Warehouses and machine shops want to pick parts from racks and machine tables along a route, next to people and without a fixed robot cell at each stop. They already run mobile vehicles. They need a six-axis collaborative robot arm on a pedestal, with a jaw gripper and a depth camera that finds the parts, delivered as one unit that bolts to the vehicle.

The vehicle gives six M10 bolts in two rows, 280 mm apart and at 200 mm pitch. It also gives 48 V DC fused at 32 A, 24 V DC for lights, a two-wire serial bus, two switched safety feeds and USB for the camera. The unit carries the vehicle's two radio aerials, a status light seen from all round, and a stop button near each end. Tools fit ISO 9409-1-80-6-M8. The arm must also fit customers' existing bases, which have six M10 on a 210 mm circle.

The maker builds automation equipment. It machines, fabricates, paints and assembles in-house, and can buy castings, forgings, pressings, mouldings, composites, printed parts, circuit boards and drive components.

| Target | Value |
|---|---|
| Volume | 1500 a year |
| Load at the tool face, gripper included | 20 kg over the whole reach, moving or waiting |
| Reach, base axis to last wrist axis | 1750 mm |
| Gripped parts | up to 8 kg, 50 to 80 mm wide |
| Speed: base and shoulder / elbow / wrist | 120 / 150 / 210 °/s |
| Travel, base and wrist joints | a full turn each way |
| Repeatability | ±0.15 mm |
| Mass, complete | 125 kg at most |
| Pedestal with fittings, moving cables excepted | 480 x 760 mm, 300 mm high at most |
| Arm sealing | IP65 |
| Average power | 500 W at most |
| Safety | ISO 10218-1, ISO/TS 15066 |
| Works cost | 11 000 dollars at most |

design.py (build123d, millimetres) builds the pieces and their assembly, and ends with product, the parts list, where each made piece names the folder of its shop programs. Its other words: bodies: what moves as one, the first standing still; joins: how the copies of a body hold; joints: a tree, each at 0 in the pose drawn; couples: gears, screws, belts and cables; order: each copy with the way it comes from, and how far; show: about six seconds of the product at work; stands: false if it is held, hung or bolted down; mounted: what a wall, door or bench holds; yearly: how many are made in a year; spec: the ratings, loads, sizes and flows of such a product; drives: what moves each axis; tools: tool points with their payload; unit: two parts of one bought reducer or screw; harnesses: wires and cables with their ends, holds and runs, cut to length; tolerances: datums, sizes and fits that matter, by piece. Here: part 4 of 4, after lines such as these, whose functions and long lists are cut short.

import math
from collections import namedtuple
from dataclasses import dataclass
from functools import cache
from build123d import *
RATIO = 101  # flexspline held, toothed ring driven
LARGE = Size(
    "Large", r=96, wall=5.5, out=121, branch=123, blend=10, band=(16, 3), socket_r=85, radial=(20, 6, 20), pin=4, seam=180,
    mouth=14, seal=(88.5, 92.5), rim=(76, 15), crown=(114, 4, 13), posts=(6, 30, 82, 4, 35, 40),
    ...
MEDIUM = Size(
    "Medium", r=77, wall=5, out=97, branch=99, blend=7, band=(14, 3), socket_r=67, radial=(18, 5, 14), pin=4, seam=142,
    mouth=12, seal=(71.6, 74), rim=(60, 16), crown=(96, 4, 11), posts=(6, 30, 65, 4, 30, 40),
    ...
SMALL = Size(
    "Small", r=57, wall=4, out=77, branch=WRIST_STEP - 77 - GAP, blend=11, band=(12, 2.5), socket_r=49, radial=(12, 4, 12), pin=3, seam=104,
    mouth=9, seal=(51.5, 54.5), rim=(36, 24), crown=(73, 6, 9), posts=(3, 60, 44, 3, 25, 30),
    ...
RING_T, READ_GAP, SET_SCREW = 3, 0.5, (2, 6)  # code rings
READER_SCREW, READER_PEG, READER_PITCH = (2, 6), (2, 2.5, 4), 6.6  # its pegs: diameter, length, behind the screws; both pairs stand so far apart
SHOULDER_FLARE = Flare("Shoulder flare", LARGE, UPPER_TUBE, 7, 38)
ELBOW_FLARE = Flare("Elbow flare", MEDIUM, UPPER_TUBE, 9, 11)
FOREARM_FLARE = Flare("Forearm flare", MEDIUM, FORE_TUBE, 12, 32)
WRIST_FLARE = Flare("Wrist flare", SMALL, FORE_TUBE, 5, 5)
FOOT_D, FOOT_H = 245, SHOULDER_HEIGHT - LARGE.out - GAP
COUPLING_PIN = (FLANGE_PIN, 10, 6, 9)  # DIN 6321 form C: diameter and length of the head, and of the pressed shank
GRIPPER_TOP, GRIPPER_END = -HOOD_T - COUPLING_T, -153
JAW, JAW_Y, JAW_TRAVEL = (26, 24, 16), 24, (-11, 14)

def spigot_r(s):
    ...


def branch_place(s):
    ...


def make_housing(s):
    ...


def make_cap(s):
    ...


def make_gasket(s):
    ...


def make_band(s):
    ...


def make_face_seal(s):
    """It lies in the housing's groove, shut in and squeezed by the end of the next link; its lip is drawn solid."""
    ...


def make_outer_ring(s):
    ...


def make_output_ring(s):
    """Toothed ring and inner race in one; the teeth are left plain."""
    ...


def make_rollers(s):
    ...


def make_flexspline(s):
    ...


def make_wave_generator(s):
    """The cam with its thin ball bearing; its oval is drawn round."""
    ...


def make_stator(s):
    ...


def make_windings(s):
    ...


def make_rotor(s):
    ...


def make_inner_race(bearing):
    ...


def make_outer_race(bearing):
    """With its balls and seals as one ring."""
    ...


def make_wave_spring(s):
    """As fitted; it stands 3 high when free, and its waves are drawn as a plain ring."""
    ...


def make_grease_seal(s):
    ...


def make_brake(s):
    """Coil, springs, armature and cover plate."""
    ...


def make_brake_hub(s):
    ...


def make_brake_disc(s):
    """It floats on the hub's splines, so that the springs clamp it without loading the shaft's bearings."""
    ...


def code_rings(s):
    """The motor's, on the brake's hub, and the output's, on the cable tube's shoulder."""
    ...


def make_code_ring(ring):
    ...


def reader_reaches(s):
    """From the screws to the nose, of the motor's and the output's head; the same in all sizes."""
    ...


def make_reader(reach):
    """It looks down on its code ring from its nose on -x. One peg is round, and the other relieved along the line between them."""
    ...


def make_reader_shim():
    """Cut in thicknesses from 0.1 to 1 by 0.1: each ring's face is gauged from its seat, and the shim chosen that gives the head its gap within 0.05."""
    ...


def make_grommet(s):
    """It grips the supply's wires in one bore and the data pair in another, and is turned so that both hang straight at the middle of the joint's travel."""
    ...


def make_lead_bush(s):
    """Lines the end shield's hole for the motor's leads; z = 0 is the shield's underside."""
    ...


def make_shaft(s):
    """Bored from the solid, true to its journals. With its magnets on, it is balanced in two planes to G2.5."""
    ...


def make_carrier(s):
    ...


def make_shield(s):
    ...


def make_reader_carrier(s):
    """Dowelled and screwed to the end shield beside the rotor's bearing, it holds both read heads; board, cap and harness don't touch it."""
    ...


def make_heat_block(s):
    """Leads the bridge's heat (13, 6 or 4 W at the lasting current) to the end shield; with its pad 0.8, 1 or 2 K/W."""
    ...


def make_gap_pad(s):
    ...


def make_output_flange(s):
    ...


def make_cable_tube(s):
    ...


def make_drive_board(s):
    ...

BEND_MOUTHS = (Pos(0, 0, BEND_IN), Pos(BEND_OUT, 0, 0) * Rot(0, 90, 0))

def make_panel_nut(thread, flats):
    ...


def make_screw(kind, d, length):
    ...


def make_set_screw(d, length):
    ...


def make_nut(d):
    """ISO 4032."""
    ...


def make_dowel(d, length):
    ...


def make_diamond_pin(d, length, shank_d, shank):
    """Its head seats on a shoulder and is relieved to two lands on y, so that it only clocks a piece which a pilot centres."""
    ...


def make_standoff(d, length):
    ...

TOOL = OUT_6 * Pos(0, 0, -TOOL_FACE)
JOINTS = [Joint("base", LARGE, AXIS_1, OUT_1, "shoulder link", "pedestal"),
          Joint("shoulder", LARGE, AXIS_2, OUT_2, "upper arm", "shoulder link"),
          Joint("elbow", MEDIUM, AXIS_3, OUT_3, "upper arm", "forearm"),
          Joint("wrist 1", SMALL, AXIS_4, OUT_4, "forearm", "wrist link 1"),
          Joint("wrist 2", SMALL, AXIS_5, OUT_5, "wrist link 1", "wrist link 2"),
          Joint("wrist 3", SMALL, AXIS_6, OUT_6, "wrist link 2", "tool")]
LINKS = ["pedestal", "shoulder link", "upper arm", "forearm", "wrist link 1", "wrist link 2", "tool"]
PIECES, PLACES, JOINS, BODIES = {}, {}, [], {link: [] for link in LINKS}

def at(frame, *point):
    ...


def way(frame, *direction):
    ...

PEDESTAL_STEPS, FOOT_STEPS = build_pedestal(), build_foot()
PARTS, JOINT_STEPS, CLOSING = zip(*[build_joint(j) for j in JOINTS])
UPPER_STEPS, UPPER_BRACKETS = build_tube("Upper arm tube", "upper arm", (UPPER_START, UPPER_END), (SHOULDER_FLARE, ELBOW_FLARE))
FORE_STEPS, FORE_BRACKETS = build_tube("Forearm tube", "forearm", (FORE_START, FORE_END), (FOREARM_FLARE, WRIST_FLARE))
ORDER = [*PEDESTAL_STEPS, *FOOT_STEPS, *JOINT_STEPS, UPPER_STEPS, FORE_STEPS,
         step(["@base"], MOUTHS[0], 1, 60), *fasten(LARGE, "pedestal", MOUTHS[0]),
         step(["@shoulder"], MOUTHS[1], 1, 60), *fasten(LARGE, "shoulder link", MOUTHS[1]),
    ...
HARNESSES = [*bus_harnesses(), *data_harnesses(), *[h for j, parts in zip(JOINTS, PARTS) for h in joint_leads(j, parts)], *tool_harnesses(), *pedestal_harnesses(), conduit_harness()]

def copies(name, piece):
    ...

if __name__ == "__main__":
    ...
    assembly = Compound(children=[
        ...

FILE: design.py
        *copies("Large motor code ring", make_code_ring(code_rings(LARGE)[0])),  # Large motor code ring
        *copies("Large output code ring", make_code_ring(code_rings(LARGE)[1])),  # Large output code ring
        *copies("Large lead bush", make_lead_bush(LARGE)),  # Large lead bush
        *copies("Large grommet", make_grommet(LARGE)),  # Large grommet
        *copies("Large bearing inner ring", make_inner_race(LARGE.bearing)),  # Large bearing inner ring
        *copies("Large bearing outer ring", make_outer_race(LARGE.bearing)),  # Large bearing outer ring
        *copies("Large tube bearing inner ring", make_inner_race(LARGE.tail)),  # Large tube bearing inner ring
        *copies("Large tube bearing outer ring", make_outer_race(LARGE.tail)),  # Large tube bearing outer ring
        *copies("Motor reader", make_reader(reader_reaches(LARGE)[0])),  # Motor reader
        *copies("Output reader", make_reader(reader_reaches(LARGE)[1])),  # Output reader
        *copies("Reader shim", make_reader_shim()),  # Reader shim
        *copies("Medium housing", make_housing(MEDIUM)),  # Medium housing
        *copies("Medium motor carrier", make_carrier(MEDIUM)),  # Medium motor carrier
        *copies("Medium end shield", make_shield(MEDIUM)),  # Medium end shield
        *copies("Medium rotor shaft", make_shaft(MEDIUM)),  # Medium rotor shaft
        *copies("Medium output flange", make_output_flange(MEDIUM)),  # Medium output flange
        *copies("Medium cable tube", make_cable_tube(MEDIUM)),  # Medium cable tube
        *copies("Medium reader carrier", make_reader_carrier(MEDIUM)),  # Medium reader carrier
        *copies("Medium heat block", make_heat_block(MEDIUM)),  # Medium heat block
        *copies("Medium gap pad", make_gap_pad(MEDIUM)),  # Medium gap pad
        *copies("Medium drive board", make_drive_board(MEDIUM)),  # Medium drive board
        *copies("Medium cap gasket", make_gasket(MEDIUM)),  # Medium cap gasket
        *copies("Medium cap", make_cap(MEDIUM)),  # Medium cap
        *copies("Medium gear outer ring", make_outer_ring(MEDIUM)),  # Medium gear outer ring
        *copies("Medium crossed rollers", make_rollers(MEDIUM)),  # Medium crossed rollers
        *copies("Medium flexspline", make_flexspline(MEDIUM)),  # Medium flexspline
        *copies("Medium gear output ring", make_output_ring(MEDIUM)),  # Medium gear output ring
        *copies("Medium wave generator", make_wave_generator(MEDIUM)),  # Medium wave generator
        *copies("Medium stator", make_stator(MEDIUM)),  # Medium stator
        *copies("Medium windings", make_windings(MEDIUM)),  # Medium windings
        *copies("Medium rotor", make_rotor(MEDIUM)),  # Medium rotor
        *copies("Medium brake", make_brake(MEDIUM)),  # Medium brake
        *copies("Medium brake hub", make_brake_hub(MEDIUM)),  # Medium brake hub
        *copies("Medium brake disc", make_brake_disc(MEDIUM)),  # Medium brake disc
        *copies("Medium grease seal", make_grease_seal(MEDIUM)),  # Medium grease seal
        *copies("Medium face seal", make_face_seal(MEDIUM)),  # Medium face seal
        *copies("Medium wave spring", make_wave_spring(MEDIUM)),  # Medium wave spring
        *copies("Medium motor code ring", make_code_ring(code_rings(MEDIUM)[0])),  # Medium motor code ring
        *copies("Medium output code ring", make_code_ring(code_rings(MEDIUM)[1])),  # Medium output code ring
        *copies("Medium lead bush", make_lead_bush(MEDIUM)),  # Medium lead bush
        *copies("Medium grommet", make_grommet(MEDIUM)),  # Medium grommet
        *copies("Medium bearing inner ring", make_inner_race(MEDIUM.bearing)),  # Medium bearing inner ring
        *copies("Medium bearing outer ring", make_outer_race(MEDIUM.bearing)),  # Medium bearing outer ring
        *copies("Medium tube bearing inner ring", make_inner_race(MEDIUM.tail)),  # Medium tube bearing inner ring
        *copies("Medium tube bearing outer ring", make_outer_race(MEDIUM.tail)),  # Medium tube bearing outer ring
        *copies("Small housing", make_housing(SMALL)),  # Small housing
        *copies("Small motor carrier", make_carrier(SMALL)),  # Small motor carrier
        *copies("Small end shield", make_shield(SMALL)),  # Small end shield
        *copies("Small rotor shaft", make_shaft(SMALL)),  # Small rotor shaft
        *copies("Small output flange", make_output_flange(SMALL)),  # Small output flange
        *copies("Small cable tube", make_cable_tube(SMALL)),  # Small cable tube
        *copies("Small reader carrier", make_reader_carrier(SMALL)),  # Small reader carrier
        *copies("Small heat block", make_heat_block(SMALL)),  # Small heat block
        *copies("Small gap pad", make_gap_pad(SMALL)),  # Small gap pad
        *copies("Small drive board", make_drive_board(SMALL)),  # Small drive board
        *copies("Small cap gasket", make_gasket(SMALL)),  # Small cap gasket
        *copies("Small cap", make_cap(SMALL)),  # Small cap
        *copies("Small gear outer ring", make_outer_ring(SMALL)),  # Small gear outer ring
        *copies("Small crossed rollers", make_rollers(SMALL)),  # Small crossed rollers
        *copies("Small flexspline", make_flexspline(SMALL)),  # Small flexspline
        *copies("Small gear output ring", make_output_ring(SMALL)),  # Small gear output ring
        *copies("Small wave generator", make_wave_generator(SMALL)),  # Small wave generator
        *copies("Small stator", make_stator(SMALL)),  # Small stator
        *copies("Small windings", make_windings(SMALL)),  # Small windings
        *copies("Small rotor", make_rotor(SMALL)),  # Small rotor
        *copies("Small brake", make_brake(SMALL)),  # Small brake
        *copies("Small brake hub", make_brake_hub(SMALL)),  # Small brake hub
        *copies("Small brake disc", make_brake_disc(SMALL)),  # Small brake disc
        *copies("Small grease seal", make_grease_seal(SMALL)),  # Small grease seal
        *copies("Small face seal", make_face_seal(SMALL)),  # Small face seal
        *copies("Small wave spring", make_wave_spring(SMALL)),  # Small wave spring
        *copies("Small motor code ring", make_code_ring(code_rings(SMALL)[0])),  # Small motor code ring
        *copies("Small output code ring", make_code_ring(code_rings(SMALL)[1])),  # Small output code ring
        *copies("Small lead bush", make_lead_bush(SMALL)),  # Small lead bush
        *copies("Small grommet", make_grommet(SMALL)),  # Small grommet
        *copies("Small bearing inner ring", make_inner_race(SMALL.bearing)),  # Small bearing inner ring
        *copies("Small bearing outer ring", make_outer_race(SMALL.bearing)),  # Small bearing outer ring
        *copies("Small tube bearing inner ring", make_inner_race(SMALL.tail)),  # Small tube bearing inner ring
        *copies("Small tube bearing outer ring", make_outer_race(SMALL.tail)),  # Small tube bearing outer ring
        *copies("Large seam band", make_band(LARGE)),  # Large seam band
        *copies("Medium seam band", make_band(MEDIUM)),  # Medium seam band
        *copies("Small seam band", make_band(SMALL)),  # Small seam band
        *copies("Dowel 3x8", make_dowel(3, 8)),  # Dowel 3x8
        *copies("Dowel 4x10", make_dowel(4, 10)),  # Dowel 4x10
        *copies("Dowel 5x10", make_dowel(5, 10)),  # Dowel 5x10
        *copies("Diamond pin", make_diamond_pin(*COUPLING_PIN)),  # Diamond pin
        *copies("Dowel 8x40", make_dowel(8, 40)),  # Dowel 8x40
        *copies("Nut M3", make_nut(3)),  # Nut M3
        *copies("Set screw M2x6", make_set_screw(*SET_SCREW)),  # Set screw M2x6
        *copies("Panel nut M16", make_panel_nut(16, 19)),  # Panel nut M16
        *copies("Panel nut M20", make_panel_nut(20, 24)),  # Panel nut M20
        *copies("Panel nut M22", make_panel_nut(22, 27)),  # Panel nut M22
        *copies("Panel nut M32", make_panel_nut(32, 36)),  # Panel nut M32
        *copies("Standoff M3x25", make_standoff(3, 25)),  # Standoff M3x25
        *copies("Standoff M3x30", make_standoff(3, 30)),  # Standoff M3x30
        *copies("Standoff M4x30", make_standoff(4, 30)),  # Standoff M4x30
        *copies("Standoff M4x35", make_standoff(4, 35)),  # Standoff M4x35
        *copies("Standoff M4x40", make_standoff(4, 40)),  # Standoff M4x40
        *copies("Button screw M3x8", make_screw("ISO7380", 3, 8)),  # Button screw M3x8
        *copies("Button screw M3x10", make_screw("ISO7380", 3, 10)),  # Button screw M3x10
        *copies("Button screw M4x8", make_screw("ISO7380", 4, 8)),  # Button screw M4x8
        *copies("Countersunk screw M4x12", make_screw("ISO10642", 4, 12)),  # Countersunk screw M4x12
        *copies("Countersunk screw M5x14", make_screw("ISO10642", 5, 14)),  # Countersunk screw M5x14
        *copies("Countersunk screw M6x20", make_screw("ISO10642", 6, 20)),  # Countersunk screw M6x20
        *copies("Sealing screw M3x8", make_screw("ISO4762", 3, 8)),  # Sealing screw M3x8
        *copies("Sealing screw M4x10", make_screw("ISO4762", 4, 10)),  # Sealing screw M4x10
        *copies("Socket screw M2x6", make_screw("ISO4762", *READER_SCREW)),  # Socket screw M2x6
        *copies("Socket screw M2.5x25", make_screw("ISO4762", 2.5, 25)),  # Socket screw M2.5x25
        *copies("Socket screw M3x6", make_screw("ISO4762", 3, 6)),  # Socket screw M3x6
        *copies("Socket screw M3x12", make_screw("ISO4762", 3, 12)),  # Socket screw M3x12
        *copies("Socket screw M3x16", make_screw("ISO4762", 3, 16)),  # Socket screw M3x16
        *copies("Socket screw M3x25", make_screw("ISO4762", 3, 25)),  # Socket screw M3x25
        *copies("Socket screw M3x35", make_screw("ISO4762", 3, 35)),  # Socket screw M3x35
        *copies("Socket screw M4x10", make_screw("ISO4762", 4, 10)),  # Socket screw M4x10
        *copies("Socket screw M4x16", make_screw("ISO4762", 4, 16)),  # Socket screw M4x16
        *copies("Socket screw M4x25", make_screw("ISO4762", 4, 25)),  # Socket screw M4x25
        *copies("Socket screw M4x30", make_screw("ISO4762", 4, 30)),  # Socket screw M4x30
        *copies("Socket screw M4x35", make_screw("ISO4762", 4, 35)),  # Socket screw M4x35
        *copies("Socket screw M4x40", make_screw("ISO4762", 4, 40)),  # Socket screw M4x40
        *copies("Socket screw M5x10", make_screw("ISO4762", 5, 10)),  # Socket screw M5x10
        *copies("Socket screw M5x20", make_screw("ISO4762", 5, 20)),  # Socket screw M5x20
        *copies("Socket screw M5x45", make_screw("ISO4762", 5, 45)),  # Socket screw M5x45
        *copies("Socket screw M6x20", make_screw("ISO4762", 6, 20)),  # Socket screw M6x20
        *copies("Socket screw M6x55", make_screw("ISO4762", 6, 55)),  # Socket screw M6x55
        *copies("Socket screw M8x20", make_screw("ISO4762", 8, 20)),  # Socket screw M8x20
        *copies("Socket screw M8x25", make_screw("ISO4762", 8, 25)),  # Socket screw M8x25
        *copies("Socket screw M10x35", make_screw("ISO4762", 10, 35)),  # Socket screw M10x35
    ])


def hinges():
    """Each joint, and its rotor. The controller allows a full turn each way from its own zero, and less where links would meet."""
    for k, j in enumerate(JOINTS):
        centre, sign = at(j.frame, 0, 0, 0), 1 if j.held == LINKS[k] else -1
        yield {"name": j.name, "type": "hinge", "on": LINKS[k], "moves": LINKS[k + 1], "at": centre, "axis": way(j.frame), "range": [-360, 360]}
        yield {"name": f"{j.name} rotor", "type": "hinge", "on": j.held, "moves": f"{j.name} rotor", "at": centre, "axis": way(j.frame, 0, 0, sign)}


def close_fits():
    """Sockets are held to H7 and spigots to js6 on their sizes as drawn, as the radial screws clamp only across a small play."""
    fit = lambda s, r, size, *mouths: {"features": [{"at": at(mouth, -r, 0, -s.band[0] / 2), "size": size} for mouth in mouths]}
    socket, spigot = (lambda s, *mouths: fit(s, s.socket_r, "H7", *mouths)), (lambda s, z: fit(s, spigot_r(s), "js6", Pos(0, 0, z)))
    fits = {"Foot": socket(LARGE, Pos(0, 0, FOOT_H)), "Elbow bend": socket(MEDIUM, *BEND_MOUTHS), "Tool housing": socket(SMALL, Pos(0, 0, SMALL.face_z))}
    for s in (LARGE, MEDIUM, SMALL):
        fits |= {f"{s.name} housing": socket(s, branch_place(s)), f"{s.name} output flange": spigot(s, s.face_z)}
    return fits | {f.name: spigot(f.size, 0) for f in (SHOULDER_FLARE, ELBOW_FLARE, FOREARM_FLARE, WRIST_FLARE)}


def jaws(travel):
    return {"move": {"far jaw": travel}, "seconds": 0.35}


def pose(seconds, *angles):
    return {"move": dict(zip([j.name for j in JOINTS], angles)), "seconds": seconds}


product = {
    "name": "Six-axis collaborative arm with gripper, on a pedestal",
    "yearly": 1500,
    "pieces": PIECES,
    "bodies": BODIES,
    "joins": JOINS,
    "joints": [*hinges(), *[{"name": name, "type": "slide", "on": "tool", "moves": name, "at": at(TOOL, 0, 0, GRIPPER_END), "axis": way(TOOL, 0, side, 0), "range": list(JAW_TRAVEL)}
                            for name, side in (("far jaw", 1), ("near jaw", -1))]],
    "couples": [*[{"follows": f"{j.name} rotor", "drive": j.name, "ratio": RATIO, "between": [p["cam"], p["ring" if j.held == link else "flex"]], "unit": True}
                  for j, p, link in zip(JOINTS, PARTS, LINKS)],
                {"follows": "near jaw", "drive": "far jaw", "ratio": 1, "between": ["Gripper jaw-2", "Gripper jaw-1"], "unit": True}],
    # 20 kg at full level reach ask about 680, 280 and 50 N m. The shoulder moves them there on its peak torque, and holds them on its rated one
    #   out to 1250 mm; where the arm waits further out, the controller closes the brakes (1200 N m at the shoulder).
    # One motor drives both jaws through a self-locking worm: 130 N lasting and 185 N at most on each, so twice that at the drive.
    "drives": [*[{"joint": j.name, "by": [p["stator"], p["rotor"]], "rated": j.size.rating[0], "peak": j.size.rating[1], "speed": j.size.rating[2], "brake": True} for j, p in zip(JOINTS, PARTS)],
               {"joint": "far jaw", "by": ["Gripper body-1", "Gripper jaw-1"], "rated": 2 * 130, "peak": 2 * 185, "speed": 75, "brake": True}],
    # The jaws hold by friction, and are rated for a part of 8 kg.
    "tools": [{"on": "Tool flange-1", "at": at(TOOL, 0, 0, 0), "payload_kg": 20}],
    "tolerances": close_fits(),
    "harnesses": HARNESSES,
    "order": ORDER,
    "show": [jaws(JAW_TRAVEL[1]), pose(1.2, 0, 65, -30, 35, 0, -8), jaws(JAW_TRAVEL[0]),
             pose(0.8, 15, 45, -40, 5, 20, -20), pose(1.2, 80, 70, -45, 25, 0, -50), jaws(JAW_TRAVEL[1]),
             pose(1.6, 0, 0, 0, 0, 0, 0), jaws(0)],
    "stands": False,
    "mounted": ["Pedestal floor-1"],
    "spec": {"grams": 104000, "volts": 48, "watts": 500, "ip": 65, "mates": [["Tool flange-1", "PCD 80"], ["Foot-1", "PCD 210"]]},
}
